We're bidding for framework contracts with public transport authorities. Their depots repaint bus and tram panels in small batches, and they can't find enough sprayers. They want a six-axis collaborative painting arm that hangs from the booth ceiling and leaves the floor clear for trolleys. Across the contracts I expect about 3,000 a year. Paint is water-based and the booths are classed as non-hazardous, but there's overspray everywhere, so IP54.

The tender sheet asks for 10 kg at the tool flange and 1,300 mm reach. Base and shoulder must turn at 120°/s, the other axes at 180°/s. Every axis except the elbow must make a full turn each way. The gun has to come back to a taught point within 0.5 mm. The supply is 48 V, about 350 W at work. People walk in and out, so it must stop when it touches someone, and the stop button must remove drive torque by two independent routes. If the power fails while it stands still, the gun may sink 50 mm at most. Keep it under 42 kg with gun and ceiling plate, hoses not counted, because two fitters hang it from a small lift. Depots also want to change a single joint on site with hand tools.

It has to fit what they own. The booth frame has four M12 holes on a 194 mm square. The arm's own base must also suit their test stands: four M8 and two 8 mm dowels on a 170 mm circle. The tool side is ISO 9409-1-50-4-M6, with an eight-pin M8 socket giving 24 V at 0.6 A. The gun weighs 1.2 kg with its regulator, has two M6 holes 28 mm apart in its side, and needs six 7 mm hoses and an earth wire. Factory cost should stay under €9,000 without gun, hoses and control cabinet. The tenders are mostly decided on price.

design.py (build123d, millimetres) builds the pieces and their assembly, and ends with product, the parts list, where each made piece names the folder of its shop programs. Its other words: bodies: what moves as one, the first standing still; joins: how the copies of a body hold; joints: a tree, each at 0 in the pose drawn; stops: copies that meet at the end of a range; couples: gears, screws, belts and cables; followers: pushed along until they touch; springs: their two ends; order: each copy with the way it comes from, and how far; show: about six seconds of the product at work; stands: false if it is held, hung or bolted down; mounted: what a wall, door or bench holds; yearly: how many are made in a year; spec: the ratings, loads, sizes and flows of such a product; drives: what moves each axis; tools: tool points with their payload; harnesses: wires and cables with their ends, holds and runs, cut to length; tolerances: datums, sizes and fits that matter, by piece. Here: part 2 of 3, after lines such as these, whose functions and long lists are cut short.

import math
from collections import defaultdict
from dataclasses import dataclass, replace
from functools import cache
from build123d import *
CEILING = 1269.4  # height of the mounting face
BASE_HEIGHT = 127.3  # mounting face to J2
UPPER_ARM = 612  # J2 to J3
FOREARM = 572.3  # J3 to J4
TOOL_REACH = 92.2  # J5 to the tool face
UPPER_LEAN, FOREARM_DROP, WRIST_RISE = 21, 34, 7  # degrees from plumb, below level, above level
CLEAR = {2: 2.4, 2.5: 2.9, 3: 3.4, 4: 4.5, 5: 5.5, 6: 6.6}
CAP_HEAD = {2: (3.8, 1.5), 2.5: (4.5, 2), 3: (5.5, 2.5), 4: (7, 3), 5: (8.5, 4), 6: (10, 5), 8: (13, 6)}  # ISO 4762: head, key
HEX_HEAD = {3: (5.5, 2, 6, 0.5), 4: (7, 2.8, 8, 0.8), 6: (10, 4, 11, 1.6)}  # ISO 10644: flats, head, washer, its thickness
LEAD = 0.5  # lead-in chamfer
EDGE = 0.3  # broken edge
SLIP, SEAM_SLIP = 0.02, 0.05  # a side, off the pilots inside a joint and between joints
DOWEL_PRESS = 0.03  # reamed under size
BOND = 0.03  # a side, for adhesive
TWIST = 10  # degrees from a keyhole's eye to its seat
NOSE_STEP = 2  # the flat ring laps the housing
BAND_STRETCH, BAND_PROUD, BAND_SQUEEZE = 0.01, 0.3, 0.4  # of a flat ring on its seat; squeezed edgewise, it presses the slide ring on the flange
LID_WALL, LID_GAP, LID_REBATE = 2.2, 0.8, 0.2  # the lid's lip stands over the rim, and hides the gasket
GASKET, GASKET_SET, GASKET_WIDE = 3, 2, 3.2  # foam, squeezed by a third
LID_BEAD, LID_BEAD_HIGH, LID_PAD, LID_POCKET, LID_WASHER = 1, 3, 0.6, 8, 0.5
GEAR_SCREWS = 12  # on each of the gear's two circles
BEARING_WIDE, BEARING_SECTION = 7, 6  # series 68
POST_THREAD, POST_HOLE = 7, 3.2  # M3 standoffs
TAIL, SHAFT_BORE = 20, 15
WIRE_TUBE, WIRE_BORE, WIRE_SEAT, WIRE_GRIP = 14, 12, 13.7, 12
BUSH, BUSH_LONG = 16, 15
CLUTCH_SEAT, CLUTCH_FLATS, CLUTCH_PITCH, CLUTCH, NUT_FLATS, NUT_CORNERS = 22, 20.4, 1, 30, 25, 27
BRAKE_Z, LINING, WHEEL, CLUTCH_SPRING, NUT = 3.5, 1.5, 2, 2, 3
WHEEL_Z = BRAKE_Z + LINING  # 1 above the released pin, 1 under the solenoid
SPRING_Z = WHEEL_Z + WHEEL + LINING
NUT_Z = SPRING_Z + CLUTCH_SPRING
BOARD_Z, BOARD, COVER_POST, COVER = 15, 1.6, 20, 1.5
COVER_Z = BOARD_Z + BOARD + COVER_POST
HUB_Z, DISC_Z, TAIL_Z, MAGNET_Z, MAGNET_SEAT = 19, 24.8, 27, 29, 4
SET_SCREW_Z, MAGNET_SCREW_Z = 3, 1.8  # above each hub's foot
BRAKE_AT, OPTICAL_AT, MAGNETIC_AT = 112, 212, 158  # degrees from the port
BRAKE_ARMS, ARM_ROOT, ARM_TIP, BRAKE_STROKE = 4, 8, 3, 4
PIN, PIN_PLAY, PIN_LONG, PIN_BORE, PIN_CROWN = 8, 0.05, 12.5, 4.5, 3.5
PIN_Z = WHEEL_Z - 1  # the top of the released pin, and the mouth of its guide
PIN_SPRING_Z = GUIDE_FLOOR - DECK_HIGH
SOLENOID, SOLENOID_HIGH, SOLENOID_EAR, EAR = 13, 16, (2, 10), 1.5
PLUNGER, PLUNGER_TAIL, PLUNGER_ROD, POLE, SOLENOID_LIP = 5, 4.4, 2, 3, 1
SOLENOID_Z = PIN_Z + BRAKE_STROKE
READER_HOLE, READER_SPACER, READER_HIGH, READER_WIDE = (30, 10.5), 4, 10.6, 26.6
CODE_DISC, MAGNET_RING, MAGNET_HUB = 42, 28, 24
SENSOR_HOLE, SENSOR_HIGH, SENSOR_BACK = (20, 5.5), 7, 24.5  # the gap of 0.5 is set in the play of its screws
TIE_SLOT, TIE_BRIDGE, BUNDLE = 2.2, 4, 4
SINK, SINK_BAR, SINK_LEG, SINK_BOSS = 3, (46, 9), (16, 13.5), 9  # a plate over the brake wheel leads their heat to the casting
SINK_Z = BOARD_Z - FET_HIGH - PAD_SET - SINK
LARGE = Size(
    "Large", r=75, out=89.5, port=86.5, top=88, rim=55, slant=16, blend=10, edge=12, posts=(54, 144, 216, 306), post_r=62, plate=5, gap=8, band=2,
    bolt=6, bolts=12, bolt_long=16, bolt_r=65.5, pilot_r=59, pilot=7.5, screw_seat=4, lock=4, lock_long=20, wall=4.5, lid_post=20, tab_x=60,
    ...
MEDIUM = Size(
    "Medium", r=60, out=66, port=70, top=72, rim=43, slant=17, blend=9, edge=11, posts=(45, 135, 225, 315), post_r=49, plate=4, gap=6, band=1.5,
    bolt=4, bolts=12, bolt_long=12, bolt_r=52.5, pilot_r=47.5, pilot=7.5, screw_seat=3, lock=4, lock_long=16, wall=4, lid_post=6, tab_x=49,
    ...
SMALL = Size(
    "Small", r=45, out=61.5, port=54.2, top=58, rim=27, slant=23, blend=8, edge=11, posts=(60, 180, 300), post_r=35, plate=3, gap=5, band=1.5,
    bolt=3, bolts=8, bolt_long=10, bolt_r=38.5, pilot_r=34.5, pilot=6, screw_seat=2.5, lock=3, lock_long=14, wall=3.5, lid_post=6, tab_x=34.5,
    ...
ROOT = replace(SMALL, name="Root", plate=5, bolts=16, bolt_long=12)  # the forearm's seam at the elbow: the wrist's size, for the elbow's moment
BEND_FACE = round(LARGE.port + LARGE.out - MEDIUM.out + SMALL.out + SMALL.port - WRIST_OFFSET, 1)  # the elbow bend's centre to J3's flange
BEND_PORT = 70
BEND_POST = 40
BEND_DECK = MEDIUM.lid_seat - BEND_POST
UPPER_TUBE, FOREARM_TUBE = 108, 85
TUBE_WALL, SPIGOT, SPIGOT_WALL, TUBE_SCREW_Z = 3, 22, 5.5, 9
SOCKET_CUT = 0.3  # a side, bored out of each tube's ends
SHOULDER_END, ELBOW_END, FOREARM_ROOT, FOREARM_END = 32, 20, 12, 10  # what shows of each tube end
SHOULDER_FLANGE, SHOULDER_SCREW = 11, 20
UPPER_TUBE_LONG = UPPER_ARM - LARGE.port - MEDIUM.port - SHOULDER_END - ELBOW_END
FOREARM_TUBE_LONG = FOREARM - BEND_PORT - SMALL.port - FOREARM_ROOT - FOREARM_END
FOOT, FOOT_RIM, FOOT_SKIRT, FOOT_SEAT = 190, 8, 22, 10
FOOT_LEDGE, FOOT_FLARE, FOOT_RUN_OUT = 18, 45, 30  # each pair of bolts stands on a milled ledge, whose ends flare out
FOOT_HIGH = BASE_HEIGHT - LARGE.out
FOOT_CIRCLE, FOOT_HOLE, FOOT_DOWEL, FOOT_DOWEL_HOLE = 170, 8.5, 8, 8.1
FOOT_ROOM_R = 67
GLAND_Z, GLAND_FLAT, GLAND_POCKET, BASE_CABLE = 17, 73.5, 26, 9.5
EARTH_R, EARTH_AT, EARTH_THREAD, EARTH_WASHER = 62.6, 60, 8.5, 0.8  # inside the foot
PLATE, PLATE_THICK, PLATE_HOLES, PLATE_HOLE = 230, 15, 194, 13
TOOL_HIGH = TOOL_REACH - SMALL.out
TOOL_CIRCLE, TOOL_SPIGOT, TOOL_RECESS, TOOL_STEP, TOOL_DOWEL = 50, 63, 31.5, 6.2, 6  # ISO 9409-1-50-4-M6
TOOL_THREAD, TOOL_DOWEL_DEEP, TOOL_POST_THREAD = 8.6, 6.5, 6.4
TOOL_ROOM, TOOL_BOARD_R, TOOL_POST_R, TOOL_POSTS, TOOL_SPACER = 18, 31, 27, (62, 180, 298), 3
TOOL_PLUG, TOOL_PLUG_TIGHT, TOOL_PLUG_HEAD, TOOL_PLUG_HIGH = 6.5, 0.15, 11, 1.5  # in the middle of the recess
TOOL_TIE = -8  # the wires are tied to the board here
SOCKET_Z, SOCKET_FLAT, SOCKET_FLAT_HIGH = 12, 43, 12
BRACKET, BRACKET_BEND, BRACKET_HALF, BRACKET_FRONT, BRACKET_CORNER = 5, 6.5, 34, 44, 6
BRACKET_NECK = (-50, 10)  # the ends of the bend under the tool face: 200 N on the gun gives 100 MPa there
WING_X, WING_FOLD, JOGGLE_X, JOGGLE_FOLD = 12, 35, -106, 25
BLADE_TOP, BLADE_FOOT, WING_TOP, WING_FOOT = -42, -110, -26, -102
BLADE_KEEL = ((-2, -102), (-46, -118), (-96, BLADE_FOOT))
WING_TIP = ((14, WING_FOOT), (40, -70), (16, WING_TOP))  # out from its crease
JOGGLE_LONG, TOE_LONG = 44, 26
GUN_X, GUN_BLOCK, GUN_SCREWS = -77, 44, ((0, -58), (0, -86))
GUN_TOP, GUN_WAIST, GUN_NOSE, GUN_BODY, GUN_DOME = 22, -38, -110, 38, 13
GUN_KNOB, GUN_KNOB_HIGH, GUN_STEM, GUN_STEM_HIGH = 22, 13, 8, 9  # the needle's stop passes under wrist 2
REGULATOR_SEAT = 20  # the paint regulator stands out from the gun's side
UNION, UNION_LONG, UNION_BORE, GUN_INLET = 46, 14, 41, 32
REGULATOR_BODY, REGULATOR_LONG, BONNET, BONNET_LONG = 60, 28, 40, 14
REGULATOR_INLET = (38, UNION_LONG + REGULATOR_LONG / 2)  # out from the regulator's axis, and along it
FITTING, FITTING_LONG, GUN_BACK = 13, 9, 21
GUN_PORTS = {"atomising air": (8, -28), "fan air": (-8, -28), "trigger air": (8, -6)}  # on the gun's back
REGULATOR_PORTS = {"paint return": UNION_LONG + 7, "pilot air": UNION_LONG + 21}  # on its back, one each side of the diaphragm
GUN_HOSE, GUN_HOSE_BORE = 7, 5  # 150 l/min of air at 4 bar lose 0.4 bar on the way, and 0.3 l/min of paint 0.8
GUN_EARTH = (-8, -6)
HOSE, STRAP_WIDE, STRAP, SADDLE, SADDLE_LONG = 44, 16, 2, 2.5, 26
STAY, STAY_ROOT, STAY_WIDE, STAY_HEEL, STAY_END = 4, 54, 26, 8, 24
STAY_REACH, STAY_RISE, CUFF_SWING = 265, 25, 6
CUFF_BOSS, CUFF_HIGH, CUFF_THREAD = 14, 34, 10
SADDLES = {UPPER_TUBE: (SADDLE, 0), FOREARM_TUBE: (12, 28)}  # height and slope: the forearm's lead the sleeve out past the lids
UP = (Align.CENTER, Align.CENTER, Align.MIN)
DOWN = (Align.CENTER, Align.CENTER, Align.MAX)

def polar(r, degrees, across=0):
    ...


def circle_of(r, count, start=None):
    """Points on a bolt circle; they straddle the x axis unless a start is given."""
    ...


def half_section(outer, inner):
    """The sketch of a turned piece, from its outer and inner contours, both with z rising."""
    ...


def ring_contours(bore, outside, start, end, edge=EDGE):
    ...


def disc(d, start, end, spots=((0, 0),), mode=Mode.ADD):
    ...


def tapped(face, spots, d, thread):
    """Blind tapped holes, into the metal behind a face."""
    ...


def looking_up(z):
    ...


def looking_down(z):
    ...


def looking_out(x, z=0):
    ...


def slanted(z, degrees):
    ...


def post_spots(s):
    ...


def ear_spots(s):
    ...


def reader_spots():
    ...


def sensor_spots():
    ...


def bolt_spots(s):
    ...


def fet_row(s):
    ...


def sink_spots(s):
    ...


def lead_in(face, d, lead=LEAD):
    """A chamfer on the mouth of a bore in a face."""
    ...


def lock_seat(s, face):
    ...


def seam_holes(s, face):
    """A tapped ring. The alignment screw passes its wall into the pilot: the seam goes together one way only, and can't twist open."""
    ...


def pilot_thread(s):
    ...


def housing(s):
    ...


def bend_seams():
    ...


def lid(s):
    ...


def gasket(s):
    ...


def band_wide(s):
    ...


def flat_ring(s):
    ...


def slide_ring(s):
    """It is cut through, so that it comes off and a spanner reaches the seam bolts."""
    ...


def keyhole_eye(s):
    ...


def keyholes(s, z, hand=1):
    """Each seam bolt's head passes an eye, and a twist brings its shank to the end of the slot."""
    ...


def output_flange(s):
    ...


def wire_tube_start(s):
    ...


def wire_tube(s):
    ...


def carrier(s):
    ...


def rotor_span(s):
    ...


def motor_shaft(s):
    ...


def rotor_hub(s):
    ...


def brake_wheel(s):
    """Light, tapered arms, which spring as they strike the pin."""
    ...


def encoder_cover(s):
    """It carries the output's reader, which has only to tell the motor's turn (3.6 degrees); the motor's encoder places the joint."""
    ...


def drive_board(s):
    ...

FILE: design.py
@cache
def make_brake_nut():
    with BuildPart() as nut:
        with BuildSketch():
            RegularPolygon(NUT_FLATS / 2, 6, major_radius=False)
            Circle(NUT_CORNERS / 2, mode=Mode.INTERSECT)
            Circle(CLUTCH_SEAT / 2, mode=Mode.SUBTRACT)
        extrude(amount=NUT)
    return nut.part


@cache
def make_magnet_ring():
    """The tracks lie above the hub and its set screw."""
    hub, rim, bore = MAGNET_HUB / 2, MAGNET_RING / 2, WIRE_SEAT / 2
    with BuildPart() as ring:
        revolve(half_section([(hub, 0), (hub, 2 * MAGNET_SCREW_Z), (rim, 2 * MAGNET_SCREW_Z), (rim, MAGNET_SEAT + 2)],
                             [(bore, 0), (bore, MAGNET_SEAT), (bore + 2, MAGNET_SEAT + 2)]), Axis.Z)
        with Locations(looking_out(0, MAGNET_SCREW_Z)):
            Cylinder(1, hub + 1, align=UP, mode=Mode.SUBTRACT)
    return ring.part


@cache
def make_tube_grommet():
    neck, lip, bore = WIRE_BORE / 2 - BOND, WIRE_SEAT / 2 - 0.1, WIRE_BORE / 2 - 0.5
    with BuildPart() as grommet:
        revolve(half_section([(lip, -0.8, 0.2), (lip, 0), (neck, 0), (neck, 4)], [(bore, -0.8, LEAD), (bore, 4, EDGE)]), Axis.Z)
    return grommet.part


@cache
def make_solenoid():
    x, y = SOLENOID_EAR
    with BuildPart() as coil:
        with BuildSketch():
            with Locations((x, 0)):
                SlotCenterToCenter(2 * y, 6.4, rotation=90)
        extrude(amount=EAR)
        disc(SOLENOID, 0, SOLENOID_HIGH)
        disc(CLEAR[3], 0, EAR, [(x, y), (x, -y)], Mode.SUBTRACT)
        disc(PLUNGER + 0.1, POLE, SOLENOID_HIGH - SOLENOID_LIP, mode=Mode.SUBTRACT)
        disc(PLUNGER_TAIL + 0.1, POLE, SOLENOID_HIGH, mode=Mode.SUBTRACT)
        disc(PLUNGER_ROD + 0.3, 0, POLE, mode=Mode.SUBTRACT)
    return coil.part


@cache
def make_plunger():
    """Switched on: the rod holds the pin below the wheel."""
    with BuildPart() as plunger:
        disc(PLUNGER_ROD, -BRAKE_STROKE, POLE)
        disc(PLUNGER, POLE, SOLENOID_HIGH - SOLENOID_LIP - BRAKE_STROKE)
        disc(PLUNGER_TAIL, POLE, SOLENOID_HIGH + 4)
        disc(8, SOLENOID_HIGH + 4, SOLENOID_HIGH + 5)
    return plunger.part


@cache
def make_optical_reader():
    x, y = READER_HOLE
    with BuildPart() as reader:
        with Locations((25.5, 0, 0)):
            Box(17, READER_WIDE, READER_HIGH, align=UP)
        chamfer(reader.edges().filter_by(Axis.Z).group_by(Axis.X)[0], 5)
        slot = DISC_Z - BOARD_Z - BOARD - READER_SPACER - 0.6
        disc(CODE_DISC + 3, slot, slot + 1.8, mode=Mode.SUBTRACT)
        disc(CLEAR[2.5], 0, READER_HIGH, [(x, y), (x, -y)], Mode.SUBTRACT)
    return reader.part


@cache
def make_magnetic_reader():
    x, y = SENSOR_HOLE
    with BuildPart() as reader:
        with Locations((SENSOR_BACK - 5, 0, 0)):
            Box(10, 16, SENSOR_HIGH, align=DOWN)
        disc(2, -5, 0, [(x, y), (x, -y)], Mode.SUBTRACT)
    return reader.part


# ---------------------------------------------------------------- foot, tubes, tool
@cache
def make_mounting_plate():
    with BuildPart() as plate:
        with BuildSketch():
            RectangleRounded(PLATE, PLATE, 10)
            with GridLocations(PLATE_HOLES, PLATE_HOLES, 2, 2):
                Circle(PLATE_HOLE / 2, mode=Mode.SUBTRACT)
        extrude(amount=-PLATE_THICK)
        disc(8, -PLATE_THICK, 0, circle_of(FOOT_CIRCLE / 2, 4), Mode.SUBTRACT)
        disc(FOOT_DOWEL - DOWEL_PRESS, -PLATE_THICK, 0, circle_of(FOOT_CIRCLE / 2, 2), Mode.SUBTRACT)
    return plate.part


def foot_contours():
    s = LARGE
    return ([(FOOT / 2, 0, LEAD), (FOOT / 2, FOOT_RIM), (s.r + 5, FOOT_SKIRT - 6), (s.r, FOOT_SKIRT), (s.r, FOOT_HIGH, EDGE)],
            [(FOOT_ROOM_R, 0, LEAD), (FOOT_ROOM_R, FOOT_SKIRT), (s.pilot_r, FOOT_SKIRT, LEAD), (s.pilot_r, FOOT_HIGH, LEAD)])


def ledge_path():
    """The middle line of a ledge: in from the rim to a bolt, along the bolt circle to the next, and out again."""
    first, second = circle_of(FOOT_CIRCLE / 2, 4)[:2]
    dx, dy = polar(FOOT_RUN_OUT, 45 - FOOT_FLARE)
    return (first[0] + dx, first[1] + dy), first, second, (second[0] - dx, second[1] + dy)


@cache
def make_foot():
    with BuildPart() as foot:
        revolve(half_section(*foot_contours()), Axis.Z)
        with BuildSketch(looking_up(FOOT_SEAT)):
            start, first, second, end = ledge_path()
            with BuildLine(mode=Mode.PRIVATE):
                middle = RadiusArc(second, first, FOOT_CIRCLE / 2)
            SlotArc(middle, FOOT_LEDGE)
            for bolt, rim in ((first, start), (second, end)):
                SlotCenterPoint((Vector(bolt) + Vector(rim)) / 2, rim, FOOT_LEDGE)
            mirror(about=Plane.XZ)
        extrude(amount=FOOT_SKIRT, mode=Mode.SUBTRACT)
        disc(FOOT_HOLE, 0, FOOT_SKIRT, circle_of(FOOT_CIRCLE / 2, 4), Mode.SUBTRACT)
        disc(FOOT_DOWEL_HOLE, 0, FOOT_SKIRT, circle_of(FOOT_CIRCLE / 2, 2), Mode.SUBTRACT)
        seam_holes(LARGE, looking_up(FOOT_HIGH))
        tapped(looking_down(FOOT_SKIRT), [polar(EARTH_R, -EARTH_AT)], 4, EARTH_THREAD)
        with Locations(looking_out(GLAND_FLAT, GLAND_Z)):
            Cylinder(GLAND_POCKET / 2, 30, align=UP, mode=Mode.SUBTRACT)
            Cylinder(8, 20, align=DOWN, mode=Mode.SUBTRACT)  # M16 x 1.5
    return foot.part


def tube_contours(d, long):
    bore, deep = d / 2 - TUBE_WALL, SPIGOT + 1
    socket = bore + SOCKET_CUT
    return [(d / 2, 0), (d / 2, long)], [(socket, 0, LEAD), (socket, deep), (bore, deep + 1), (bore, long - deep - 1), (socket, long - deep), (socket, long, LEAD)]


def radial_places(d, z):
    """The two screws that lock a tube on its end fitting."""
    return [Rot(0, 0, a) * looking_out(d / 2, z).location for a in (0, 180)]


def arm_tube(d, long):
    with BuildPart() as tube:
        revolve(half_section(*tube_contours(d, long)), Axis.Z)
        with Locations(*radial_places(d, TUBE_SCREW_Z), *radial_places(d, long - TUBE_SCREW_Z)):
            CounterSinkHole(CLEAR[3] / 2, 3.4, TUBE_WALL + 1, 90)
    return tube.part


@cache
def make_upper_tube():
    return arm_tube(UPPER_TUBE, UPPER_TUBE_LONG)


@cache
def make_forearm_tube():
    return arm_tube(FOREARM_TUBE, FOREARM_TUBE_LONG)


def spigot_r(tube):
    return tube / 2 - TUBE_WALL + SOCKET_CUT - 0.05


def neck_r(s):
    return s.bolt_r - keyhole_eye(s) / 2 - 0.5


def keyhole_end_contours(s, tube, shows):
    """A keyhole flange, the groove for the bolts' heads under the flat ring, a collar and the spigot. z = 0 lies on the port."""
    seat, collar, spigot, end = s.r - s.band, s.plate + s.gap - 0.5, spigot_r(tube), shows + SPIGOT
    neck, band_end = neck_r(s), s.plate - 1 + band_wide(s)
    outer = [(s.pilot_r - SEAM_SLIP, -s.pilot, LEAD), (s.pilot_r - SEAM_SLIP, 0), (s.r, 0, EDGE), (s.r, s.plate - 1), (seat, s.plate - 1), (seat, s.plate), (neck, s.plate),
             (neck, collar - 1), (seat, collar - 1), (seat, band_end), (s.r - 0.9, band_end), (s.r - 0.9, band_end + 0.8), (tube / 2, shows), (spigot, shows), (spigot, end, 1)]
    bore = neck - 3.5
    return outer, [(bore, -s.pilot, LEAD), (bore, shows), (spigot - SPIGOT_WALL, shows + 4), (spigot - SPIGOT_WALL, end, LEAD)]


def spigot_holes(tube, shows):
    with Locations(*radial_places(tube, shows + TUBE_SCREW_Z)):
        Cylinder(1.5, TUBE_WALL + SPIGOT_WALL + 1, align=DOWN, mode=Mode.SUBTRACT)


def keyhole_end(s, tube, shows):
    with BuildPart() as fitting:
        revolve(half_section(*keyhole_end_contours(s, tube, shows)), Axis.Z)
        keyholes(s, 0)
        pilot_thread(s)
        spigot_holes(tube, shows)
    return fitting.part


@cache
def make_elbow_end():
    return keyhole_end(MEDIUM, UPPER_TUBE, ELBOW_END)


@cache
def make_forearm_root():
    return keyhole_end(ROOT, FOREARM_TUBE, FOREARM_ROOT)


@cache
def make_forearm_end():
    return keyhole_end(SMALL, FOREARM_TUBE, FOREARM_END)


def shoulder_end_contours():
    s, spigot, tube, end = LARGE, spigot_r(UPPER_TUBE), UPPER_TUBE / 2, SHOULDER_END + SPIGOT
    step = SHOULDER_FLANGE - band_wide(s) - 1
    outer = [(s.pilot_r - SEAM_SLIP, -s.pilot, LEAD), (s.pilot_r - SEAM_SLIP, 0), (s.r, 0, EDGE), (s.r, step), (s.r - s.band, step), (s.r - s.band, SHOULDER_FLANGE, LEAD),
             (tube + 6, SHOULDER_FLANGE), (tube + 3, SHOULDER_FLANGE + 4), (tube + 1, SHOULDER_FLANGE + 11), (tube, SHOULDER_END), (spigot, SHOULDER_END), (spigot, end, 1)]
    return outer, [(s.pilot_r - 4, -s.pilot, LEAD), (s.pilot_r - 4, 2), (spigot - SPIGOT_WALL, SHOULDER_END - 4), (spigot - SPIGOT_WALL, end, LEAD)]


@cache
def make_shoulder_end():
    with BuildPart() as fitting:
        revolve(half_section(*shoulder_end_contours()), Axis.Z)
        disc(CLEAR[LARGE.bolt], 0, SHOULDER_FLANGE, bolt_spots(LARGE), Mode.SUBTRACT)
        pilot_thread(LARGE)
        spigot_holes(UPPER_TUBE, SHOULDER_END)
    return fitting.part


def tool_flange_contours():
    s, step = SMALL, TOOL_HIGH - TOOL_STEP
    return ([(s.r, 0, EDGE), (s.r, step, 2.5), (TOOL_SPIGOT / 2, step), (TOOL_SPIGOT / 2, TOOL_HIGH, 1)],
            [(s.pilot_r, 0, LEAD), (s.pilot_r, TOOL_ROOM), (0, TOOL_ROOM), (0, step), (TOOL_RECESS / 2, step), (TOOL_RECESS / 2, TOOL_HIGH, LEAD)])


def tool_post_spots():
    return [polar(TOOL_POST_R, a) for a in TOOL_POSTS]


@cache
def make_tool_flange():
    with BuildPart() as flange:
        revolve(half_section(*tool_flange_contours()), Axis.Z)
        seam_holes(SMALL, looking_down(0))
        disc(TOOL_PLUG, TOOL_ROOM, TOOL_HIGH, mode=Mode.SUBTRACT)
        tapped(looking_down(TOOL_ROOM), tool_post_spots(), 3, TOOL_POST_THREAD)
        tapped(looking_up(TOOL_HIGH), circle_of(TOOL_CIRCLE / 2, 4), 6, TOOL_THREAD)
        for d, deep in ((TOOL_DOWEL, TOOL_DOWEL_DEEP), (TOOL_DOWEL - 0.2, TOOL_DOWEL_DEEP + 0.6)):
            disc(d, TOOL_HIGH - deep, TOOL_HIGH, [(TOOL_CIRCLE / 2, 0)], Mode.SUBTRACT)
        for spot in [*circle_of(TOOL_CIRCLE / 2, 4), (TOOL_CIRCLE / 2, 0)]:
            lead_in(Pos(*spot, TOOL_HIGH), TOOL_DOWEL)
        with Locations(looking_out(SOCKET_FLAT, SOCKET_Z)):
            Box(SOCKET_FLAT_HIGH, 40, 5, align=UP, mode=Mode.SUBTRACT)
            Cylinder(4, 10, align=DOWN, mode=Mode.SUBTRACT)  # M8 x 0.5
    return flange.part


@cache
def make_flange_plug():
    """z = 0 lies on the floor of the recess."""
    shank, head = (TOOL_PLUG + TOOL_PLUG_TIGHT) / 2, TOOL_PLUG_HEAD / 2
    with BuildPart() as cap:
        revolve(half_section([(shank, -5, LEAD), (shank, 0), (head, 0), (head, TOOL_PLUG_HIGH, LEAD)], [(0, -5), (0, -4), (shank - 1, -4), (shank - 1, TOOL_PLUG_HIGH)]), Axis.Z)
    return cap.part


@cache
def make_tool_board():
    with BuildPart() as board:
        with BuildSketch():
            Circle(TOOL_BOARD_R)
            with Locations((TOOL_BOARD_R, 0)):  # room for the socket's leads
                RectangleRounded(16, 16, 2, mode=Mode.SUBTRACT)
            with Locations(*[(TOOL_TIE, side * (TIE_BRIDGE + TIE_SLOT) / 2) for side in (-1, 1)]):
                SlotOverall(TIE_BRIDGE, TIE_SLOT, mode=Mode.SUBTRACT)
            with Locations(*tool_post_spots()):
                Circle(POST_HOLE / 2, mode=Mode.SUBTRACT)
        extrude(amount=BOARD)
    return board.part


@cache
def make_tool_socket():
    """M8, eight pins, to IEC 61076-2-104."""
    with BuildPart() as socket:
        disc(8, -6, 9)
        disc(10, 0, 2)
        disc(6, 3, 9, mode=Mode.SUBTRACT)
        disc(0.6, 3, 8, [(0, 0), *circle_of(2, 7)])
    return socket.part


@cache
def make_gland():
    with BuildPart() as gland:
        disc(16, -8, 0)
        disc(15.2, 0, 6)
        for z, high in ((0, 3.5), (5.5, 13.5)):
            with BuildSketch(looking_up(z)):
                RegularPolygon(9.5, 6, major_radius=False)
            extrude(amount=high)
        with Locations((0, 0, 19)):
            Cone(9.4, 7.6, 6, align=UP)
        disc(BASE_CABLE + 0.2, -8, 25, mode=Mode.SUBTRACT)
    return gland.part


def crease(facet, at, low, high, degrees, thick=BRACKET):
    """Bends a sheet along a facet's edge, toward its metal if the angle is positive, and gives the next facet's plane."""
    hinge = Axis(facet.from_local_coords((at, 0, thick + BRACKET_BEND if degrees > 0 else -BRACKET_BEND)), facet.y_dir * -math.copysign(1, degrees))
    edge = Plane(facet.location * Pos(at, 0))
    with BuildSketch(Plane(edge.from_local_coords((0, (low + high) / 2, thick / 2)), x_dir=facet.y_dir, z_dir=facet.x_dir)) as section:
        Rectangle(abs(high - low), thick)
    revolve(section.sketch, hinge, abs(degrees))
    swing = lambda vector: vector.rotate(Axis((0, 0, 0), hinge.direction), abs(degrees))
    return Plane(hinge.position + swing(edge.origin - hinge.position), swing(facet.x_dir), swing(facet.z_dir))


def facet_of(plane, corners, rounded=(), thick=BRACKET):
    with BuildSketch(plane) as outline:
        Polygon(*corners, align=None)
        if rounded:
            fillet([v for v in outline.vertices() if any(math.dist((v.X, v.Y), p) < 0.01 for p in rounded)], BRACKET_CORNER)
    extrude(outline.sketch, amount=thick, dir=plane.z_dir)


@cache
def make_gun_bracket():
    """z = 0 lies on the tool face."""
    outer, (left, right), half = BRACKET + BRACKET_BEND, BRACKET_NECK, BRACKET_HALF
    front = Plane.XZ.offset(BRACKET_FRONT - BRACKET)
    with BuildPart() as bracket:
        with BuildSketch() as flap:
            Polygon((left, outer - BRACKET_FRONT), (right, outer - BRACKET_FRONT), (half, -20), (half, half), (-half, half), (left, -10), align=None)
            fillet([v for v in flap.vertices() if v.Y > outer - BRACKET_FRONT + 1], 20)
        extrude(amount=-BRACKET)
        with BuildSketch(Plane.YZ.offset(left)):
            with Locations((outer - BRACKET_FRONT, -outer)):
                Circle(outer)
                Circle(BRACKET_BEND, mode=Mode.SUBTRACT)
                Rectangle(outer, outer, align=(Align.MAX, Align.MIN), mode=Mode.INTERSECT)
        extrude(amount=right - left)
        facet_of(front, [(left, -outer), (left, BLADE_TOP), (JOGGLE_X, BLADE_TOP), (JOGGLE_X, BLADE_FOOT), *BLADE_KEEL[::-1], (WING_X, WING_FOOT), (WING_X, WING_TOP),
                         (right, WING_TOP + 2), (right, -outer)], [(left, BLADE_TOP), *BLADE_KEEL])
        facet_of(crease(front, WING_X, WING_FOOT, WING_TOP, -WING_FOLD), [(0, WING_TOP), (0, WING_FOOT), *WING_TIP], WING_TIP)
        joggle = crease(Plane((0, -BRACKET_FRONT, 0), x_dir=(-1, 0, 0), z_dir=(0, 1, 0)), -JOGGLE_X, BLADE_FOOT, BLADE_TOP, JOGGLE_FOLD)
        facet_of(joggle, [(0, BLADE_TOP), (0, BLADE_FOOT), (JOGGLE_LONG, BLADE_FOOT), (JOGGLE_LONG, BLADE_TOP)])
        toe = [(TOE_LONG, BLADE_FOOT), (TOE_LONG, BLADE_TOP)]
        facet_of(crease(joggle, JOGGLE_LONG, BLADE_FOOT, BLADE_TOP, -JOGGLE_FOLD), [(0, BLADE_TOP), (0, BLADE_FOOT), *toe], toe)
        with Locations(front), Locations(*[(GUN_X + x, z) for x, z in GUN_SCREWS]):
            Cylinder(CLEAR[6] / 2, BRACKET, align=UP, mode=Mode.SUBTRACT)
        disc(CLEAR[6], -BRACKET, 0, circle_of(TOOL_CIRCLE / 2, 4), Mode.SUBTRACT)
        disc(TOOL_DOWEL - DOWEL_PRESS, -BRACKET, 0, [(TOOL_CIRCLE / 2, 0)], Mode.SUBTRACT)
    return bracket.part


def cuff_seat():
    return Plane(Pos(0, STAY_REACH, BRACKET_BEND) * Rot(STAY_RISE, 0, 0) * Pos(0, STAY_END, -BRACKET_BEND) * Rot(0, 0, CUFF_SWING - 90))


@cache
def make_hose_stay():
    """z = 0 lies on the gun bracket, whose two rear screws it shares."""
    root, half, (x, y) = STAY_ROOT / 2, STAY_WIDE / 2, circle_of(TOOL_CIRCLE / 2, 4)[0]
    under = Plane((0, 0, -STAY), x_dir=(0, 1, 0), z_dir=(0, 0, 1))
    heel, tip = [(STAY_HEEL, root), (STAY_HEEL, -root)], [(STAY_END + half, -half), (STAY_END + half, half)]
    with BuildPart() as stay:
        facet_of(under, [*heel, (STAY_REACH, -half), (STAY_REACH, half)], heel, STAY)
        facet_of(crease(under, STAY_REACH, -half, half, STAY_RISE, STAY), [(0, half), (0, -half), *tip], tip, STAY)
        disc(CLEAR[6], -STAY, 0, [(x, y), (-x, y)], Mode.SUBTRACT)
        with Locations(cuff_seat()):
            Cylinder(CLEAR[6] / 2, STAY, align=DOWN, mode=Mode.SUBTRACT)
    return stay.part


@cache
def make_cuff_clip():
    with BuildPart() as clip:
        disc(CUFF_BOSS, 0, CUFF_HIGH)
        with Locations(looking_out(0, CUFF_HIGH)):
            Cylinder(HOSE / 2 + 2 * STRAP, STRAP_WIDE)
            Cylinder(HOSE / 2, STRAP_WIDE, mode=Mode.SUBTRACT)
        disc(6, 0, CUFF_THREAD, mode=Mode.SUBTRACT)
    return clip.part


def gun_back(x, z):
    return Plane((x, GUN_BACK, z), x_dir=(1, 0, 0), z_dir=(0, 1, 0))


def regulator_seat():
    return Plane((-REGULATOR_SEAT, 0, 0), x_dir=(0, 0, 1), z_dir=(-1, 0, 0))


def regulator_inlet():
    return Plane((REGULATOR_INLET[0], FITTING / 2, REGULATOR_INLET[1]), x_dir=(1, 0, 0), z_dir=(0, 1, 0))


def regulator_back(along):
    return Plane((0, REGULATOR_BODY / 2, along), x_dir=(1, 0, 0), z_dir=(0, 1, 0))


def hose_fitting(face):
    with Locations(face.offset(FITTING_LONG)):
        Cylinder(FITTING / 2, FITTING_LONG + FITTING / 2, align=DOWN)
        Cylinder(GUN_HOSE_BORE / 2, FITTING_LONG, align=DOWN, mode=Mode.SUBTRACT)


@cache
def make_gun_body():
    """The cylinder of the needle's piston, with the air ports on its back and the paint inlet on its side."""
    with BuildPart() as body:
        disc(GUN_BODY, GUN_WAIST, GUN_TOP)
        fillet(body.edges().sort_by(Axis.Z)[-1], GUN_DOME)
        with BuildSketch(gun_back(0, GUN_WAIST / 2 + 1)):
            RectangleRounded(GUN_BODY - 6, 2 - GUN_WAIST, 4)
        extrude(amount=-GUN_BACK)
        with Locations(regulator_seat()):
            Cylinder(GUN_INLET / 2, REGULATOR_SEAT, align=DOWN)
        for spot in GUN_PORTS.values():
            hose_fitting(gun_back(*spot))
        with Locations(gun_back(*GUN_EARTH)):
            Cylinder(2, EARTH_THREAD, align=DOWN, mode=Mode.SUBTRACT)
    return body.part


@cache
def make_gun_knob():
    with BuildPart() as knob:
        disc(GUN_KNOB, GUN_STEM_HIGH, GUN_STEM_HIGH + GUN_KNOB_HIGH)
        fillet(knob.edges().filter_by(GeomType.CIRCLE), 2)
        disc(4, GUN_STEM_HIGH, GUN_STEM_HIGH + GUN_KNOB_HIGH, circle_of(GUN_KNOB / 2 + 1, 10), Mode.SUBTRACT)
        disc(GUN_STEM, 0, GUN_STEM_HIGH)
    return knob.part


@cache
def make_paint_regulator():
    """Outlet neck, diaphragm housing and bonnet. The paint circulates through it, and pilot air sets its pressure. z = 0 lies on the gun's inlet."""
    r, end = REGULATOR_BODY / 2, UNION_LONG + REGULATOR_LONG
    with BuildPart() as regulator:
        disc(REGULATOR_BODY, UNION_LONG, end)
        fillet(regulator.edges().filter_by(GeomType.CIRCLE), 6)
        with Locations((0, 0, end)):
            Cone(r - 6, BONNET / 2, BONNET_LONG, align=UP)
        fillet(regulator.edges().sort_by(Axis.Z)[-1], 6)
        disc(UNION_BORE, 0, UNION_LONG)
        with Locations(looking_out(r, REGULATOR_INLET[1])):
            Cylinder(FITTING / 2 + 1, r / 2, align=DOWN)
        for along in REGULATOR_PORTS.values():
            hose_fitting(regulator_back(along))
    return regulator.part


@cache
def make_paint_elbow():
    with BuildPart() as elbow:
        with Locations(looking_out(*REGULATOR_INLET)):
            Box(FITTING + 1, FITTING + 1, FITTING + 1)
            chamfer(elbow.edges().filter_by(Axis.Y), 1)
            Cylinder(FITTING / 2 - 1, REGULATOR_INLET[0] - REGULATOR_BODY / 2, align=DOWN)
        hose_fitting(regulator_inlet())
    return elbow.part


@cache
def make_union_nut():
    with BuildPart() as nut:
        revolve(half_section(*ring_contours(UNION_BORE, UNION + 4, 0, UNION_LONG, 1)), Axis.Z)
        with BuildSketch():
            RegularPolygon(UNION / 2, 8, major_radius=False)
        extrude(amount=UNION_LONG, mode=Mode.INTERSECT)
    return nut.part


@cache
def make_gun_head():
    with BuildPart() as head:
        with Locations((0, 0, GUN_NOSE)):
            Box(GUN_BLOCK, GUN_BLOCK, GUN_WAIST - GUN_NOSE, align=UP)
        chamfer(head.edges().filter_by(Axis.Z), 3)
        disc(40, GUN_NOSE - 12, GUN_NOSE)  # retaining ring
        disc(30, GUN_NOSE - 16, GUN_NOSE)  # air cap
        disc(4, GUN_NOSE - 18, GUN_NOSE)  # nozzle
        with Locations((-11, 0, GUN_NOSE - 16), (11, 0, GUN_NOSE - 16)):  # fan horns
            Cone(2.5, 3.8, 9, align=DOWN)
        disc(1.4, GUN_NOSE - 18, GUN_NOSE, mode=Mode.SUBTRACT)
        with Locations(Plane.XZ.offset(GUN_BLOCK / 2)), Locations(*GUN_SCREWS):
            Cylinder(3, 10, align=DOWN, mode=Mode.SUBTRACT)
    return head.part


def saddle_top(tube):
    high, slope = SADDLES[tube]
    return Pos(tube / 2 + high, 0) * Rot(0, -slope, 0)


@cache
def hose_strap(tube):
    with BuildPart() as strap:
        with BuildSketch():
            Circle(tube / 2 + STRAP)
            Rectangle(tube, SADDLE_LONG, align=(Align.MIN, Align.CENTER))
            with Locations((0, tube / 2 + 3)):
                RectangleRounded(18, 10, 2)  # buckle
            Circle(tube / 2, mode=Mode.SUBTRACT)
        extrude(amount=STRAP_WIDE / 2, both=True)
        split(bisect_by=Plane(saddle_top(tube) * looking_out(0).location), keep=Keep.BOTTOM)
    return strap.part


@cache
def make_hose_ring():
    """It is riveted to the strap's saddle, at the angle that the sleeve takes."""
    with BuildPart() as ring:
        Cylinder(HOSE / 2 + STRAP, STRAP_WIDE)
        with Locations(looking_out(0)):
            Cylinder(6, HOSE / 2 + SADDLE, align=DOWN)
        Cylinder(HOSE / 2, STRAP_WIDE, mode=Mode.SUBTRACT)
    return ring.part


# ---------------------------------------------------------------- fasteners
def key_socket(z, flats, deep):
    with BuildSketch(looking_up(z)) as sketch:
        RegularPolygon(flats / 2, 6, major_radius=False)
    extrude(sketch.sketch, amount=-deep, mode=Mode.SUBTRACT)


@cache
def cap_screw(d, long):
    with BuildPart() as screw:
        disc(d, -long, 0)
        disc(CAP_HEAD[d][0], 0, d)
        key_socket(d, CAP_HEAD[d][1], 0.55 * d)
    return screw.part


@cache
def seam_bolt(s):
    flats, high, washer, thick = HEX_HEAD[s.bolt]
    with BuildPart() as bolt:
        disc(s.bolt, thick - s.bolt_long, 0)
        disc(washer, 0, thick)
        with BuildSketch(looking_up(thick)):
            RegularPolygon(flats / 2, 6, major_radius=False)
        extrude(amount=high)
    return bolt.part


@cache
def make_tube_screw():
    with BuildPart() as screw:
        disc(3, -8, -1.86)
        Cone(1.5, 3.36, 1.86, align=DOWN)
        key_socket(0, 2, 1.3)
    return screw.part

@cache
def set_screw(d, key):
    with BuildPart() as screw:
        disc(d, -5, 0)
        chamfer(screw.edges().sort_by(Axis.Z)[0], d / 8)
        key_socket(0, key, 1.6)
    return screw.part


@cache
def make_lid_screw():
    with BuildPart() as screw:
        disc(5.6, LID_WASHER, LID_WASHER + 2.4)
        fillet(screw.edges().sort_by(Axis.Z)[-1], 1.2)
        disc(7, 0, LID_WASHER)
        disc(3, LID_WASHER - 6, 0)
        key_socket(LID_WASHER + 2.4, 2.4, 1.3)
    return screw.part


@cache
def dowel(d, long):
    with BuildPart() as pin:
        disc(d, 0, long)
        chamfer(pin.edges().filter_by(GeomType.CIRCLE), d / 10)
    return pin.part


def standoff_thread(long):
    return min(long - 1, 7)


@cache
def standoff(long):
    with BuildPart() as post:
        with BuildSketch():
            RegularPolygon(2.75, 6, major_radius=False)
        extrude(amount=long)
        disc(3, -6, 0)
        disc(3, long - standoff_thread(long), long, mode=Mode.SUBTRACT)
    return post.part


# ---------------------------------------------------------------- the made pieces of the three module sizes
@cache
def make_large_housing():
    return housing(LARGE)


@cache
def make_large_lid():
    return lid(LARGE)


@cache
def make_large_lid_gasket():
    return gasket(LARGE)


@cache
def make_large_flat_ring():
    return flat_ring(LARGE)


@cache
def make_large_slide_ring():
    return slide_ring(LARGE)


@cache
def make_large_output_flange():
    return output_flange(LARGE)


@cache
def make_large_wire_tube():
    return wire_tube(LARGE)


@cache
def make_large_bearing_carrier():
    return carrier(LARGE)


@cache
def make_large_motor_shaft():
    return motor_shaft(LARGE)


@cache
def make_large_rotor_hub():
    return rotor_hub(LARGE)


@cache
def make_large_brake_wheel():
    return brake_wheel(LARGE)


@cache
def make_large_encoder_cover():
    return encoder_cover(LARGE)


@cache
def make_large_drive_board():
    return drive_board(LARGE)


@cache
def make_medium_housing():
    return housing(MEDIUM)


@cache
def make_medium_lid():
    return lid(MEDIUM)


@cache
def make_medium_lid_gasket():
    return gasket(MEDIUM)


@cache
def make_medium_flat_ring():
    return flat_ring(MEDIUM)


@cache
def make_medium_slide_ring():
    return slide_ring(MEDIUM)


@cache
def make_medium_output_flange():
    return output_flange(MEDIUM)


@cache
def make_medium_wire_tube():
    return wire_tube(MEDIUM)


@cache
def make_medium_bearing_carrier():
    return carrier(MEDIUM)


@cache
def make_medium_motor_shaft():
    return motor_shaft(MEDIUM)


@cache
def make_medium_rotor_hub():
    return rotor_hub(MEDIUM)


@cache
def make_medium_brake_wheel():
    return brake_wheel(MEDIUM)


@cache
def make_medium_encoder_cover():
    return encoder_cover(MEDIUM)


@cache
def make_medium_drive_board():
    return drive_board(MEDIUM)


@cache
def make_small_housing():
    return housing(SMALL)


@cache
def make_small_lid():
    return lid(SMALL)


@cache
def make_small_lid_gasket():
    return gasket(SMALL)


@cache
def make_small_flat_ring():
    return flat_ring(SMALL)


@cache
def make_small_slide_ring():
    return slide_ring(SMALL)


@cache
def make_small_output_flange():
    return output_flange(SMALL)


@cache
def make_small_wire_tube():
    return wire_tube(SMALL)


@cache
def make_small_bearing_carrier():
    return carrier(SMALL)


@cache
def make_small_motor_shaft():
    return motor_shaft(SMALL)


@cache
def make_small_brake_wheel():
    return brake_wheel(SMALL)


@cache
def make_small_encoder_cover():
    return encoder_cover(SMALL)


@cache
def make_small_drive_board():
    return drive_board(SMALL)


# ---------------------------------------------------------------- frames
def way(degrees):
    x, z = polar(1, degrees)
    return Vector(x, 0, z)


BACK, ALONG_UPPER, ALONG_FOREARM, ALONG_WRIST = Vector(0, 1, 0), way(UPPER_LEAN - 90), way(180 + FOREARM_DROP), way(WRIST_RISE)
MOUNT = Plane((0, 0, CEILING), x_dir=(-1, 0, 0), z_dir=(0, 0, -1))
J1 = Plane((0, 0, CEILING - BASE_HEIGHT), x_dir=BACK, z_dir=(0, 0, -1))
J2 = Plane(J1.origin + BACK * (LARGE.port + LARGE.out), x_dir=ALONG_UPPER, z_dir=BACK)
J3 = Plane(J2.origin + ALONG_UPPER * UPPER_ARM, x_dir=-ALONG_UPPER, z_dir=BACK)
BEND = Plane(J3.origin - BACK * (MEDIUM.out + BEND_FACE), x_dir=ALONG_FOREARM, z_dir=-BACK)
J4 = Plane(BEND.origin + ALONG_FOREARM * FOREARM, x_dir=-ALONG_FOREARM, z_dir=-BACK)
J5 = Plane(J4.origin + BACK * (SMALL.out + SMALL.port), x_dir=-BACK, z_dir=ALONG_WRIST)
J6 = Plane(J5.origin - ALONG_WRIST * (SMALL.out + SMALL.port), x_dir=ALONG_WRIST, z_dir=way(90 + WRIST_RISE))
TOOL = Plane(J6.location * looking_down(-SMALL.out).location)
FACE = J6.offset(-TOOL_REACH)
GUN = Plane(FACE.location * Pos(GUN_X, BRACKET - BRACKET_FRONT + GUN_BLOCK / 2, 0))
ELBOW_BENT = 90 + UPPER_LEAN - FOREARM_DROP
OVER = Rot(180, 0, 0)

# Each axis: its module, its frame, the link that carries the housing, and the link on the output.
AXES = {"base": (LARGE, J1, "shoulder link", "foot"), "shoulder": (LARGE, J2, "upper arm", "shoulder link"), "elbow": (MEDIUM, J3, "upper arm", "forearm"),
        "wrist 1": (SMALL, J4, "forearm", "wrist 1 link"), "wrist 2": (SMALL, J5, "wrist 1 link", "wrist 2 link"), "wrist 3": (SMALL, J6, "wrist 2 link", "tool")}
BEND_SEAM = Plane(BEND.location * bend_seams()[0][1].location)
# What each output is clocked to: the alignment screw of the port that it sits on.
CLOCKED = {"base": MOUNT.x_dir, "shoulder": J1.z_dir, "elbow": BEND_SEAM.x_dir, "wrist 1": J5.z_dir, "wrist 2": J6.z_dir, "wrist 3": TOOL.x_dir}
LINKS = ["foot", "shoulder link", "upper arm", "forearm", "wrist 1 link", "wrist 2 link", "tool"]
REGULATOR = Plane(GUN.location * regulator_seat().location)
GUN_EARTH_FACE = Plane(GUN.location * gun_back(*GUN_EARTH).location)
CUFF_SEAT = Plane(FACE.offset(-BRACKET).location * cuff_seat().location)
# Hose straps: x points to the hose, z along the tube. Each has its tube, its turn about the tube from the front, and its ring's skew on the saddle.
STRAPS = {"upper arm": (Plane(J3.origin - ALONG_UPPER * 100, -BACK, ALONG_UPPER), UPPER_TUBE, -45, 40),
          "forearm": (Plane(BEND.origin + ALONG_FOREARM * 205, -BACK, ALONG_FOREARM), FOREARM_TUBE, 3, -72),
          "wrist": (Plane(BEND.origin + ALONG_FOREARM * 470, -BACK, -ALONG_FOREARM), FOREARM_TUBE, 12, 4)}
STRAP_PLACES = {name: plane.location * Rot(0, 0, turn) for name, (plane, _, turn, _) in STRAPS.items()}
HOSE_RINGS = {name: Plane(STRAP_PLACES[name] * saddle_top(tube) * Pos(SADDLE + HOSE / 2, 0) * Rot(skew, 0, 0)) for name, (_, tube, _, skew) in STRAPS.items()}

# ---------------------------------------------------------------- where every copy sits, what holds it, and when it goes in
PLACES, BODIES, JOINS, MODULES = defaultdict(list), defaultdict(list, {link: [] for link in LINKS}), [], {}
SEAM_RINGS = []  # once the seam bolts are tight, each slide ring is sprung into its groove and each flat ring stretched over


def fit(piece, body, *places):
    """Places copies of a piece on a body, and gives their names."""
    names = [f"{piece}-{len(PLACES[piece]) + k + 1}" for k in range(len(places))]
    PLACES[piece] += places
    BODIES[body] += names
    return names


def join(first, second, how):
    JOINS.extend([a, b, how] for a in first for b in second)


def xyz(vector):
    return [round(v, 5) for v in vector]


def point(frame, *local):
    return xyz(frame.from_local_coords(local))


def put(copies, side=None, travel=0, **more):
    return {"put": copies, **({"from": xyz(side), "travel": travel} if travel else {}), **more}


def group(name, steps, side, travel, **more):
    return [{"group": name, "steps": steps}, put([f"@{name}"], side, travel, **more)]


def twisted_on(name, steps, face, hand):
    """A group that comes over the seam bolts along a face's normal, and locks with a twist."""
    return group(name, steps, face.z_dir, 40, turn={"at": xyz(face.origin), "axis": xyz(face.z_dir), "angle": hand * TWIST})


def port_face(frame, port):
    return Plane(frame.location * looking_out(port).location)


def seam_bolts(s, body, face):
    bolts = fit(f"{s.name} seam bolt", body, *[face.location * Pos(x, y, s.plate) for x, y in bolt_spots(s)])
    return put(bolts, face.z_dir, 20)


def locked(s, body, face):
    seat = lock_seat(s, face)
    return [put(fit(f"Alignment screw M{s.lock}x{s.lock_long}, thread lock", body, seat.location), seat.z_dir, 30)]


def drive_train(axis):
    """Housing, motor, gear and output of one joint, which all go in from the output end."""
    s, frame, case, output = AXES[axis]
    size, spin, front = s.name, f"{axis} rotor", -frame.z_dir
    at = lambda z, x=0, y=0: frame.location * Pos(x, y, z)
    turned = lambda z, x=0, y=0: Plane(frame.origin, CLOCKED[axis], frame.z_dir).location * Pos(x, y, z)
    screws = lambda z, spots, place=at: [place(z, x, y) * OVER for x, y in spots]

    body = fit(f"{size} housing", case, at(0))
    stack = fit(f"{size} stator", case, at(s.stack_start))
    coils = fit(f"{size} windings", case, at(s.stack_start))
    preload = fit("Bearing wave spring", case, at(s.roof + BEARING_WIDE))
    shaft = fit(f"{size} motor shaft", spin, at(0))
    hub = fit(f"{size} rotor hub", spin, at(rotor_span(s)[0])) if s.has_hub else []
    magnets = fit(f"{size} rotor", spin, at(rotor_span(s)[0]))
    bush = fit("Tail bush", spin, at(s.deck + TAIL_Z - BUSH_LONG))
    inner_seal = fit(f"Tube seal {s.tube_seal[0]}", spin, at(s.shaft_end + EDGE))
    rear = fit("Rear bearing inner ring", spin, at(s.roof)) + fit("Rear bearing outer ring", case, at(s.roof))
    fore = fit(f"Front bearing {s.journal} inner ring", spin, at(s.front_bearing)) + fit(f"Front bearing {s.journal} outer ring", case, at(s.front_bearing))
    plate = fit(f"{size} bearing carrier", case, at(s.gear_back))
    seal = fit(f"Shaft seal {s.journal}", case, at(s.seal))
    gear = [*fit(f"{size} gear bearing ring", case, at(0)), *fit(f"{size} flexspline", case, at(0)),
            *fit(f"{size} circular spline", output, turned(0)), *fit(f"{size} wave generator", spin, at(0))]
    gear_screws = fit(f"{size} gear screw", case, *screws(s.ring_face, circle_of(s.gear_screw_r, GEAR_SCREWS, 0)))
    cam_screws = fit(f"Wave generator screw M{s.cam_screw}, thread lock", spin, *screws(s.cam_face + s.cam_screw, circle_of(s.cam_screw_r, s.cam_screws)))
    slide = fit(f"{size} slide ring", case, at(s.nose - s.gap))
    band = fit(f"{size} flat ring", case, at(s.nose + NOSE_STEP - band_wide(s) - BAND_SQUEEZE / 2))
    flange = fit(f"{size} output flange", output, turned(-s.out))
    tube = fit(f"{size} wire tube", output, at(wire_tube_start(s)))
    guards = fit("Tube grommet", output, at(wire_tube_start(s)), at(s.deck + MAGNET_Z + MAGNET_SEAT) * OVER)
    flange_screws = fit(f"{size} output screw, thread lock", output, *screws(-s.out - s.screw_seat, circle_of(s.spline_screw_r, GEAR_SCREWS), turned))

    join(stack, body, "glue")
    join(magnets, hub or shaft, "glue")
    join(hub, shaft, "glue")
    join(rear[:1] + fore[:1] + bush + inner_seal, shaft, "press")
    join(seal, plate, "press")
    join(rear[1:], body, "glue")  # retaining compound, which sets under the wave spring's preload
    join(fore[1:], plate, "glue")
    join(tube, flange, "press")
    join(tube, guards, "glue")
    join(band, body + slide, "press")  # stretched on
    MODULES[axis] = dict(housing=body[0], stator=stack[0], windings=coils[0], rotor=magnets[0], shaft=shaft[0], flexspline=gear[1], spline=gear[2], cam=gear[3], tube=tube[0])
    SEAM_RINGS.extend([put(slide, in_place="opened"), put(band, in_place="threaded")])
    rotor_steps = [put(shaft), *[put(copy, -front, 80) for copy in (hub, magnets, rear, bush) if copy], put(fore, front, 50), put(inner_seal, front, 10)]
    return [put(body), put(stack + coils, front, 110), put(preload, front, 110), *group(spin, rotor_steps, front, 140),
            *group(f"{axis} carrier", [put(plate), put(seal, front, 10)], front, 70), put(gear, front, 60), put(gear_screws, front, 70), put(cam_screws, front, 30),
            *group(f"{axis} output", [put(flange), put(tube, -front, 20), put(guards[:1], front, 10), put(guards[1:], -front, 10)], front, 150),
            put(flange_screws, front, 30)]


def joint_head(axis):
    """Brake, board and encoders of one joint, which all go in from the lid's end."""
    s, frame, case, output = AXES[axis]
    size, spin, catch, back, parts = s.name, f"{axis} rotor", f"{axis} brake pin", frame.z_dir, MODULES[axis]
    at = lambda z, x=0, y=0, turn=0: frame.location * Pos(x, y, s.deck + z) * Rot(0, 0, turn)
    each = lambda z, spots: [at(z, x, y) for x, y in spots]
    on_pin = lambda z: at(z, *polar(s.pin_r, BRAKE_AT), BRAKE_AT)
    outward = lambda degrees: frame.x_dir.rotate(Axis((0, 0, 0), back), degrees)

    clutch = [fit("Friction washer", spin, at(BRAKE_Z)), fit(f"{size} brake wheel", f"{axis} brake wheel", at(WHEEL_Z, turn=BRAKE_AT)),
              fit("Friction washer", spin, at(WHEEL_Z + WHEEL)), fit(f"{size} brake spring", spin, at(SPRING_Z)), fit("Brake nut, thread lock", spin, at(NUT_Z))]
    solenoid = [*fit("Brake solenoid", case, on_pin(SOLENOID_Z)), *fit("Solenoid plunger", f"{axis} plunger", on_pin(SOLENOID_Z)),
                *fit("Solenoid spring", case, on_pin(SOLENOID_Z + SOLENOID_HIGH))]
    guide, lifter, pin = fit("Brake pin bush", case, on_pin(0)), fit("Brake pin spring", case, on_pin(PIN_SPRING_Z)), fit("Brake pin", catch, on_pin(PIN_Z - PIN_LONG))
    ear_screws = fit("Screw M3x6", case, *each(SOLENOID_Z + EAR, ear_spots(s)))
    board_posts = fit(f"Standoff {BOARD_Z}", case, *each(0, post_spots(s)))
    board = fit(f"{size} drive board", case, at(BOARD_Z))
    spacers = fit("Reader spacer", case, *each(BOARD_Z + BOARD, reader_spots()))
    hub = fit("Encoder hub", spin, at(HUB_Z, turn=180))
    code_disc = fit("Motor encoder disc", spin, at(DISC_Z))
    grub = fit("Hub set screw, thread lock", spin, at(HUB_Z, turn=180) * looking_out(TAIL / 2 + 5, SET_SCREW_Z).location)
    reader = fit("Motor encoder reader", case, at(BOARD_Z + BOARD + READER_SPACER, turn=OPTICAL_AT))
    reader_screws = fit("Reader screw", case, *each(BOARD_Z + BOARD + READER_SPACER + READER_HIGH, reader_spots()))
    magnet = fit("Output encoder ring", output, at(MAGNET_Z, turn=MAGNETIC_AT))
    magnet_grub = fit("Ring set screw, thread lock", output, at(MAGNET_Z, turn=MAGNETIC_AT) * looking_out(WIRE_SEAT / 2 - BOND + 5, MAGNET_SCREW_Z).location)
    cover_posts = fit(f"Standoff {COVER_POST}", case, *each(BOARD_Z + BOARD, post_spots(s)))
    cover = fit(f"{size} encoder cover", case, at(COVER_Z))
    sensor = fit("Output encoder reader", case, at(COVER_Z, turn=MAGNETIC_AT))
    sensor_screws = fit("Sensor screw", case, *each(COVER_Z + COVER, sensor_spots()))
    lid_posts = fit(f"Standoff {s.lid_post}", case, *each(COVER_Z + COVER, post_spots(s)))

    cooling = []
    if s.has_sink:
        sink, pad = fit("Heat sink", case, at(SINK_Z, *fet_row(s))), fit("Thermal pad", case, at(SINK_Z + SINK, *fet_row(s)))
        join(pad, sink, "glue")
        cooling = [put(copy, back, 80) for copy in (sink, fit("Heat sink screw, thread lock", case, *each(SINK_Z + SINK, sink_spots(s))), pad)]
    join(guide, [parts["housing"]], "glue")  # retaining compound: a press fit would bulge the wrist's bearing seat beside it
    join(spacers, board, "solder")
    join(code_disc, hub, "glue")
    parts.update(wheel=clutch[1][0], washer=clutch[2][0], solenoid=solenoid[0], plunger=solenoid[1], spring=solenoid[2], pin=pin[0], lifter=lifter[0],
                 board=board[0], reader=reader[0], sensor=sensor[0], cover=cover[0], last=lid_posts[0])
    slid_in = [xyz(outward(OPTICAL_AT) * 6), xyz(back * 70)]
    return [*[put(copy, back, 80) for copy in (guide, *clutch, lifter, pin, solenoid)], put(ear_screws, back, 70), *cooling,
            put(board_posts, back, 80), *group(f"{axis} board", [put(board), put(spacers, back, 10)], back, 70),
            *group(f"{axis} disc", [put(hub), put(code_disc, back, 10)], back, 70), put(grub, outward(180), 12),
            put(reader, path=slid_in), put(reader_screws, back, 60), put(magnet, back, 50), put(magnet_grub, outward(MAGNETIC_AT), 12), put(cover_posts, back, 60),
            *group(f"{axis} cover", [put(cover), put(sensor, -back, 10), put(sensor_screws, back, 10)], back, 50), put(lid_posts, back, 40)]


def joint(axis):
    """A whole module; where a keyhole flange follows, the seam bolts stand in its port."""
    s, frame, case, _ = AXES[axis]
    steps = drive_train(axis) + joint_head(axis)
    return steps if axis == "shoulder" else [*steps, seam_bolts(s, case, port_face(frame, s.port))]


def close_lid(s, frame, body):
    seal = fit(f"{s.name} lid gasket", body, frame.location * slanted(s.rim + GASKET_SET / 2 / math.cos(math.radians(s.slant)), s.slant).offset(-GASKET / 2).location)
    cap = fit(f"{s.name} lid", body, frame.location)
    screws = fit("Lid screw", body, *[frame.location * Pos(x, y, s.lid_seat + LID_WALL) for x, y in post_spots(s)])
    return [put(seal, frame.z_dir, 70), put(cap, frame.z_dir, 70), put(screws, frame.z_dir, 25)]


def tube_link(piece, d, long, body, ends):
    """A tube between two ends, each given as (piece, size, port face, what shows of it, where its flat ring starts)."""
    start = ends[0][2].offset(ends[0][3])
    tube = fit(piece, body, start.location)
    steps = [put(tube)]
    for name, s, face, _, band_z in ends:
        fitting = fit(name, body, face.location)
        join(fitting, tube, "glue")
        steps.append(put(fitting, -face.z_dir, 40))
        band = fit(f"{s.name} flat ring", body, face.offset(band_z - BAND_SQUEEZE / 2).location)
        join(band, fitting, "press")  # stretched on
        SEAM_RINGS.append(put(band, in_place="threaded"))
    for place in [start.location * p for z in (TUBE_SCREW_Z, long - TUBE_SCREW_Z) for p in radial_places(d, z)]:
        steps.append(put(fit("Tube screw", body, place), Plane(place).z_dir, 15))
    return steps


FOOT_EARTH = Plane(MOUNT.location * looking_down(FOOT_SKIRT).location * Pos(*polar(EARTH_R, -EARTH_AT)))


def earth_stud(body, face):
    return [put(fit("Earth washer", body, face.location), face.z_dir, 30), put(fit("Earth screw", body, face.offset(EARTH_WASHER).location), face.z_dir, 40)]


def foot_steps():
    down, at = MOUNT.z_dir, lambda z, spots: [MOUNT.location * Pos(x, y, z) for x, y in spots]
    plate, pins = fit("Mounting plate", "foot", MOUNT.location), fit("Foot dowel", "foot", *at(-10, circle_of(FOOT_CIRCLE / 2, 2)))
    join(pins, plate, "press")
    holes = circle_of(FOOT_CIRCLE / 2, 4)
    foot = [put(fit("Foot", "foot", MOUNT.location)), put(fit("Cable gland", "foot", MOUNT.location * looking_out(GLAND_FLAT, GLAND_Z).location), MOUNT.x_dir, 40),
            *earth_stud("foot", FOOT_EARTH)]
    return [put(plate), put(pins, down, 20), *group("foot with cable", foot, down, 30), put(fit("Foot washer", "foot", *at(FOOT_SEAT, holes)), down, 40),
            put(fit("Foot screw", "foot", *at(FOOT_SEAT + 1.6, holes)), down, 60), seam_bolts(LARGE, "foot", MOUNT.offset(FOOT_HIGH))]


def bend_steps():
    return [put(fit("Elbow bend", "forearm", BEND.location)), seam_bolts(MEDIUM, "forearm", BEND_SEAM), seam_bolts(ROOT, "forearm", port_face(BEND, BEND_PORT)),
            put(fit(f"Standoff {BEND_POST}", "forearm", *[BEND.location * Pos(x, y, BEND_DECK) for x, y in post_spots(MEDIUM)]), BEND.z_dir, 60)]


TOOL_BOARD = Plane(TOOL.location * looking_down(TOOL_ROOM - TOOL_SPACER).location)


def tool_steps():
    inside, at = -TOOL.z_dir, lambda z: [TOOL_BOARD.location * Pos(x, y, z) for x, y in tool_post_spots()]
    flange, cap = fit("Tool flange", "tool", TOOL.location), fit("Flange plug", "tool", TOOL.offset(TOOL_HIGH - TOOL_STEP).location)
    join(cap, flange, "press")
    return [put(flange), put(cap, TOOL.z_dir, 15), put(fit("Tool socket", "tool", TOOL.location * looking_out(SOCKET_FLAT, SOCKET_Z).location), TOOL.x_dir, 20),
            put(fit("Tool board spacer", "tool", *at(-TOOL_SPACER)), inside, 30), put(fit("Tool board", "tool", TOOL_BOARD.location), inside, 30),
            put(fit("Tool board screw", "tool", *at(BOARD)), inside, 30), seam_bolts(SMALL, "tool", J6.offset(-SMALL.out))]


def gun_steps():
    down, front = -FACE.z_dir, -FACE.y_dir
    pin = fit("Tool dowel", "tool", FACE.location * Pos(TOOL_CIRCLE / 2, 0, -BRACKET))
    bracket = fit("Gun bracket", "tool", FACE.location)
    join(pin, bracket, "press")
    spots = circle_of(TOOL_CIRCLE / 2, 4)
    flange_screws = fit("Bracket screw, thread lock", "tool", *[FACE.location * Pos(x, y, -BRACKET) * OVER for x, y in spots[2:]])
    stay_screws = fit("Stay screw, thread lock", "tool", *[FACE.location * Pos(x, y, -BRACKET - STAY) * OVER for x, y in spots[:2]])
    stay = [put(fit("Hose stay", "tool", FACE.offset(-BRACKET).location)), put(fit("Cuff clip", "tool", CUFF_SEAT.location), CUFF_SEAT.z_dir, 20),
            put(fit("Bracket screw, thread lock", "tool", CUFF_SEAT.offset(-STAY).location * OVER), -CUFF_SEAT.z_dir, 20)]
    gun_screws = fit("Bracket screw, thread lock", "tool", *[FACE.location * Pos(GUN_X + x, -BRACKET_FRONT, z) * Rot(90, 0, 0) for x, z in GUN_SCREWS])
    gun = [*fit("Spray gun body", "tool", GUN.location), *fit("Spray gun head", "tool", GUN.location), *fit("Spray gun knob", "tool", GUN.offset(GUN_TOP).location),
           *[fit(piece, "tool", REGULATOR.location)[0] for piece in ("Paint regulator", "Regulator union", "Paint elbow")]]
    upper, fore = fit("Upper arm strap", "upper arm", STRAP_PLACES["upper arm"]), fit("Forearm strap", "forearm", STRAP_PLACES["forearm"], STRAP_PLACES["wrist"])
    rings = fit("Hose ring", "upper arm", HOSE_RINGS["upper arm"].location) + fit("Hose ring", "forearm", HOSE_RINGS["forearm"].location, HOSE_RINGS["wrist"].location)
    join(upper, ["Upper tube-1"], "clamp")
    join(fore, ["Forearm tube-1"], "clamp")
    return [*group("bracket with dowel", [put(bracket), put(pin, -down, 15)], down, 20), put(flange_screws, down, 20),
            *group("stay with clip", stay, down, 20), put(stay_screws, down, 25), put(gun, -front, 60), put(gun_screws, front, 20),
            *earth_stud("tool", GUN_EARTH_FACE), put(upper + fore + rings, in_place="wound")]  # laid round and buckled


def build_order():
    shoulder, elbow, bend, wrist = port_face(J2, LARGE.port), port_face(J3, MEDIUM.port), port_face(BEND, BEND_PORT), port_face(J4, SMALL.port)
    away = lambda face: Plane(face.location * OVER)
    output = lambda axis: away(AXES[axis][1].offset(-AXES[axis][0].out))
    order = foot_steps()
    order += twisted_on("base joint", joint("base"), MOUNT.offset(FOOT_HIGH), -1) + locked(LARGE, "foot", MOUNT.offset(FOOT_HIGH))
    order += twisted_on("shoulder joint", joint("shoulder"), port_face(J1, LARGE.port), -1) + locked(LARGE, "shoulder link", port_face(J1, LARGE.port))
    upper_ends = [("Shoulder end", LARGE, shoulder, SHOULDER_END, SHOULDER_FLANGE - band_wide(LARGE) - 1), ("Elbow end", MEDIUM, elbow, ELBOW_END, MEDIUM.plate - 1)]
    order += group("upper link", tube_link("Upper tube", UPPER_TUBE, UPPER_TUBE_LONG, "upper arm", upper_ends), ALONG_UPPER, 30) + locked(LARGE, "upper arm", shoulder)
    order.append(put(fit("Shoulder screw", "upper arm", *[shoulder.location * Pos(x, y, SHOULDER_FLANGE) for x, y in bolt_spots(LARGE)]), ALONG_UPPER, 30))
    order += twisted_on("elbow joint", joint("elbow"), away(elbow), -1) + locked(MEDIUM, "upper arm", elbow)
    order += twisted_on("elbow bend", bend_steps(), output("elbow"), -1) + locked(MEDIUM, "forearm", BEND_SEAM)
    fore_ends = [("Forearm root", SMALL, bend, FOREARM_ROOT, ROOT.plate - 1), ("Forearm end", SMALL, wrist, FOREARM_END, SMALL.plate - 1)]
    order += twisted_on("forearm link", tube_link("Forearm tube", FOREARM_TUBE, FOREARM_TUBE_LONG, "forearm", fore_ends), bend, -1) + locked(ROOT, "forearm", bend)
    order += twisted_on("wrist 1 joint", joint("wrist 1"), away(wrist), -1) + locked(SMALL, "forearm", wrist)
    order += twisted_on("wrist 2 joint", joint("wrist 2"), output("wrist 1"), -1) + locked(SMALL, "wrist 1 link", port_face(J5, SMALL.port))
    order += twisted_on("wrist 3 joint", joint("wrist 3"), output("wrist 2"), -1) + locked(SMALL, "wrist 2 link", port_face(J6, SMALL.port))
    order += twisted_on("tool end", tool_steps(), output("wrist 3"), -1) + locked(SMALL, "tool", J6.offset(-SMALL.out))
    for s, frame, case, _ in AXES.values():
        order += close_lid(s, frame, case)
    return order + close_lid(MEDIUM, BEND, "forearm") + SEAM_RINGS + gun_steps()


ORDER = build_order()
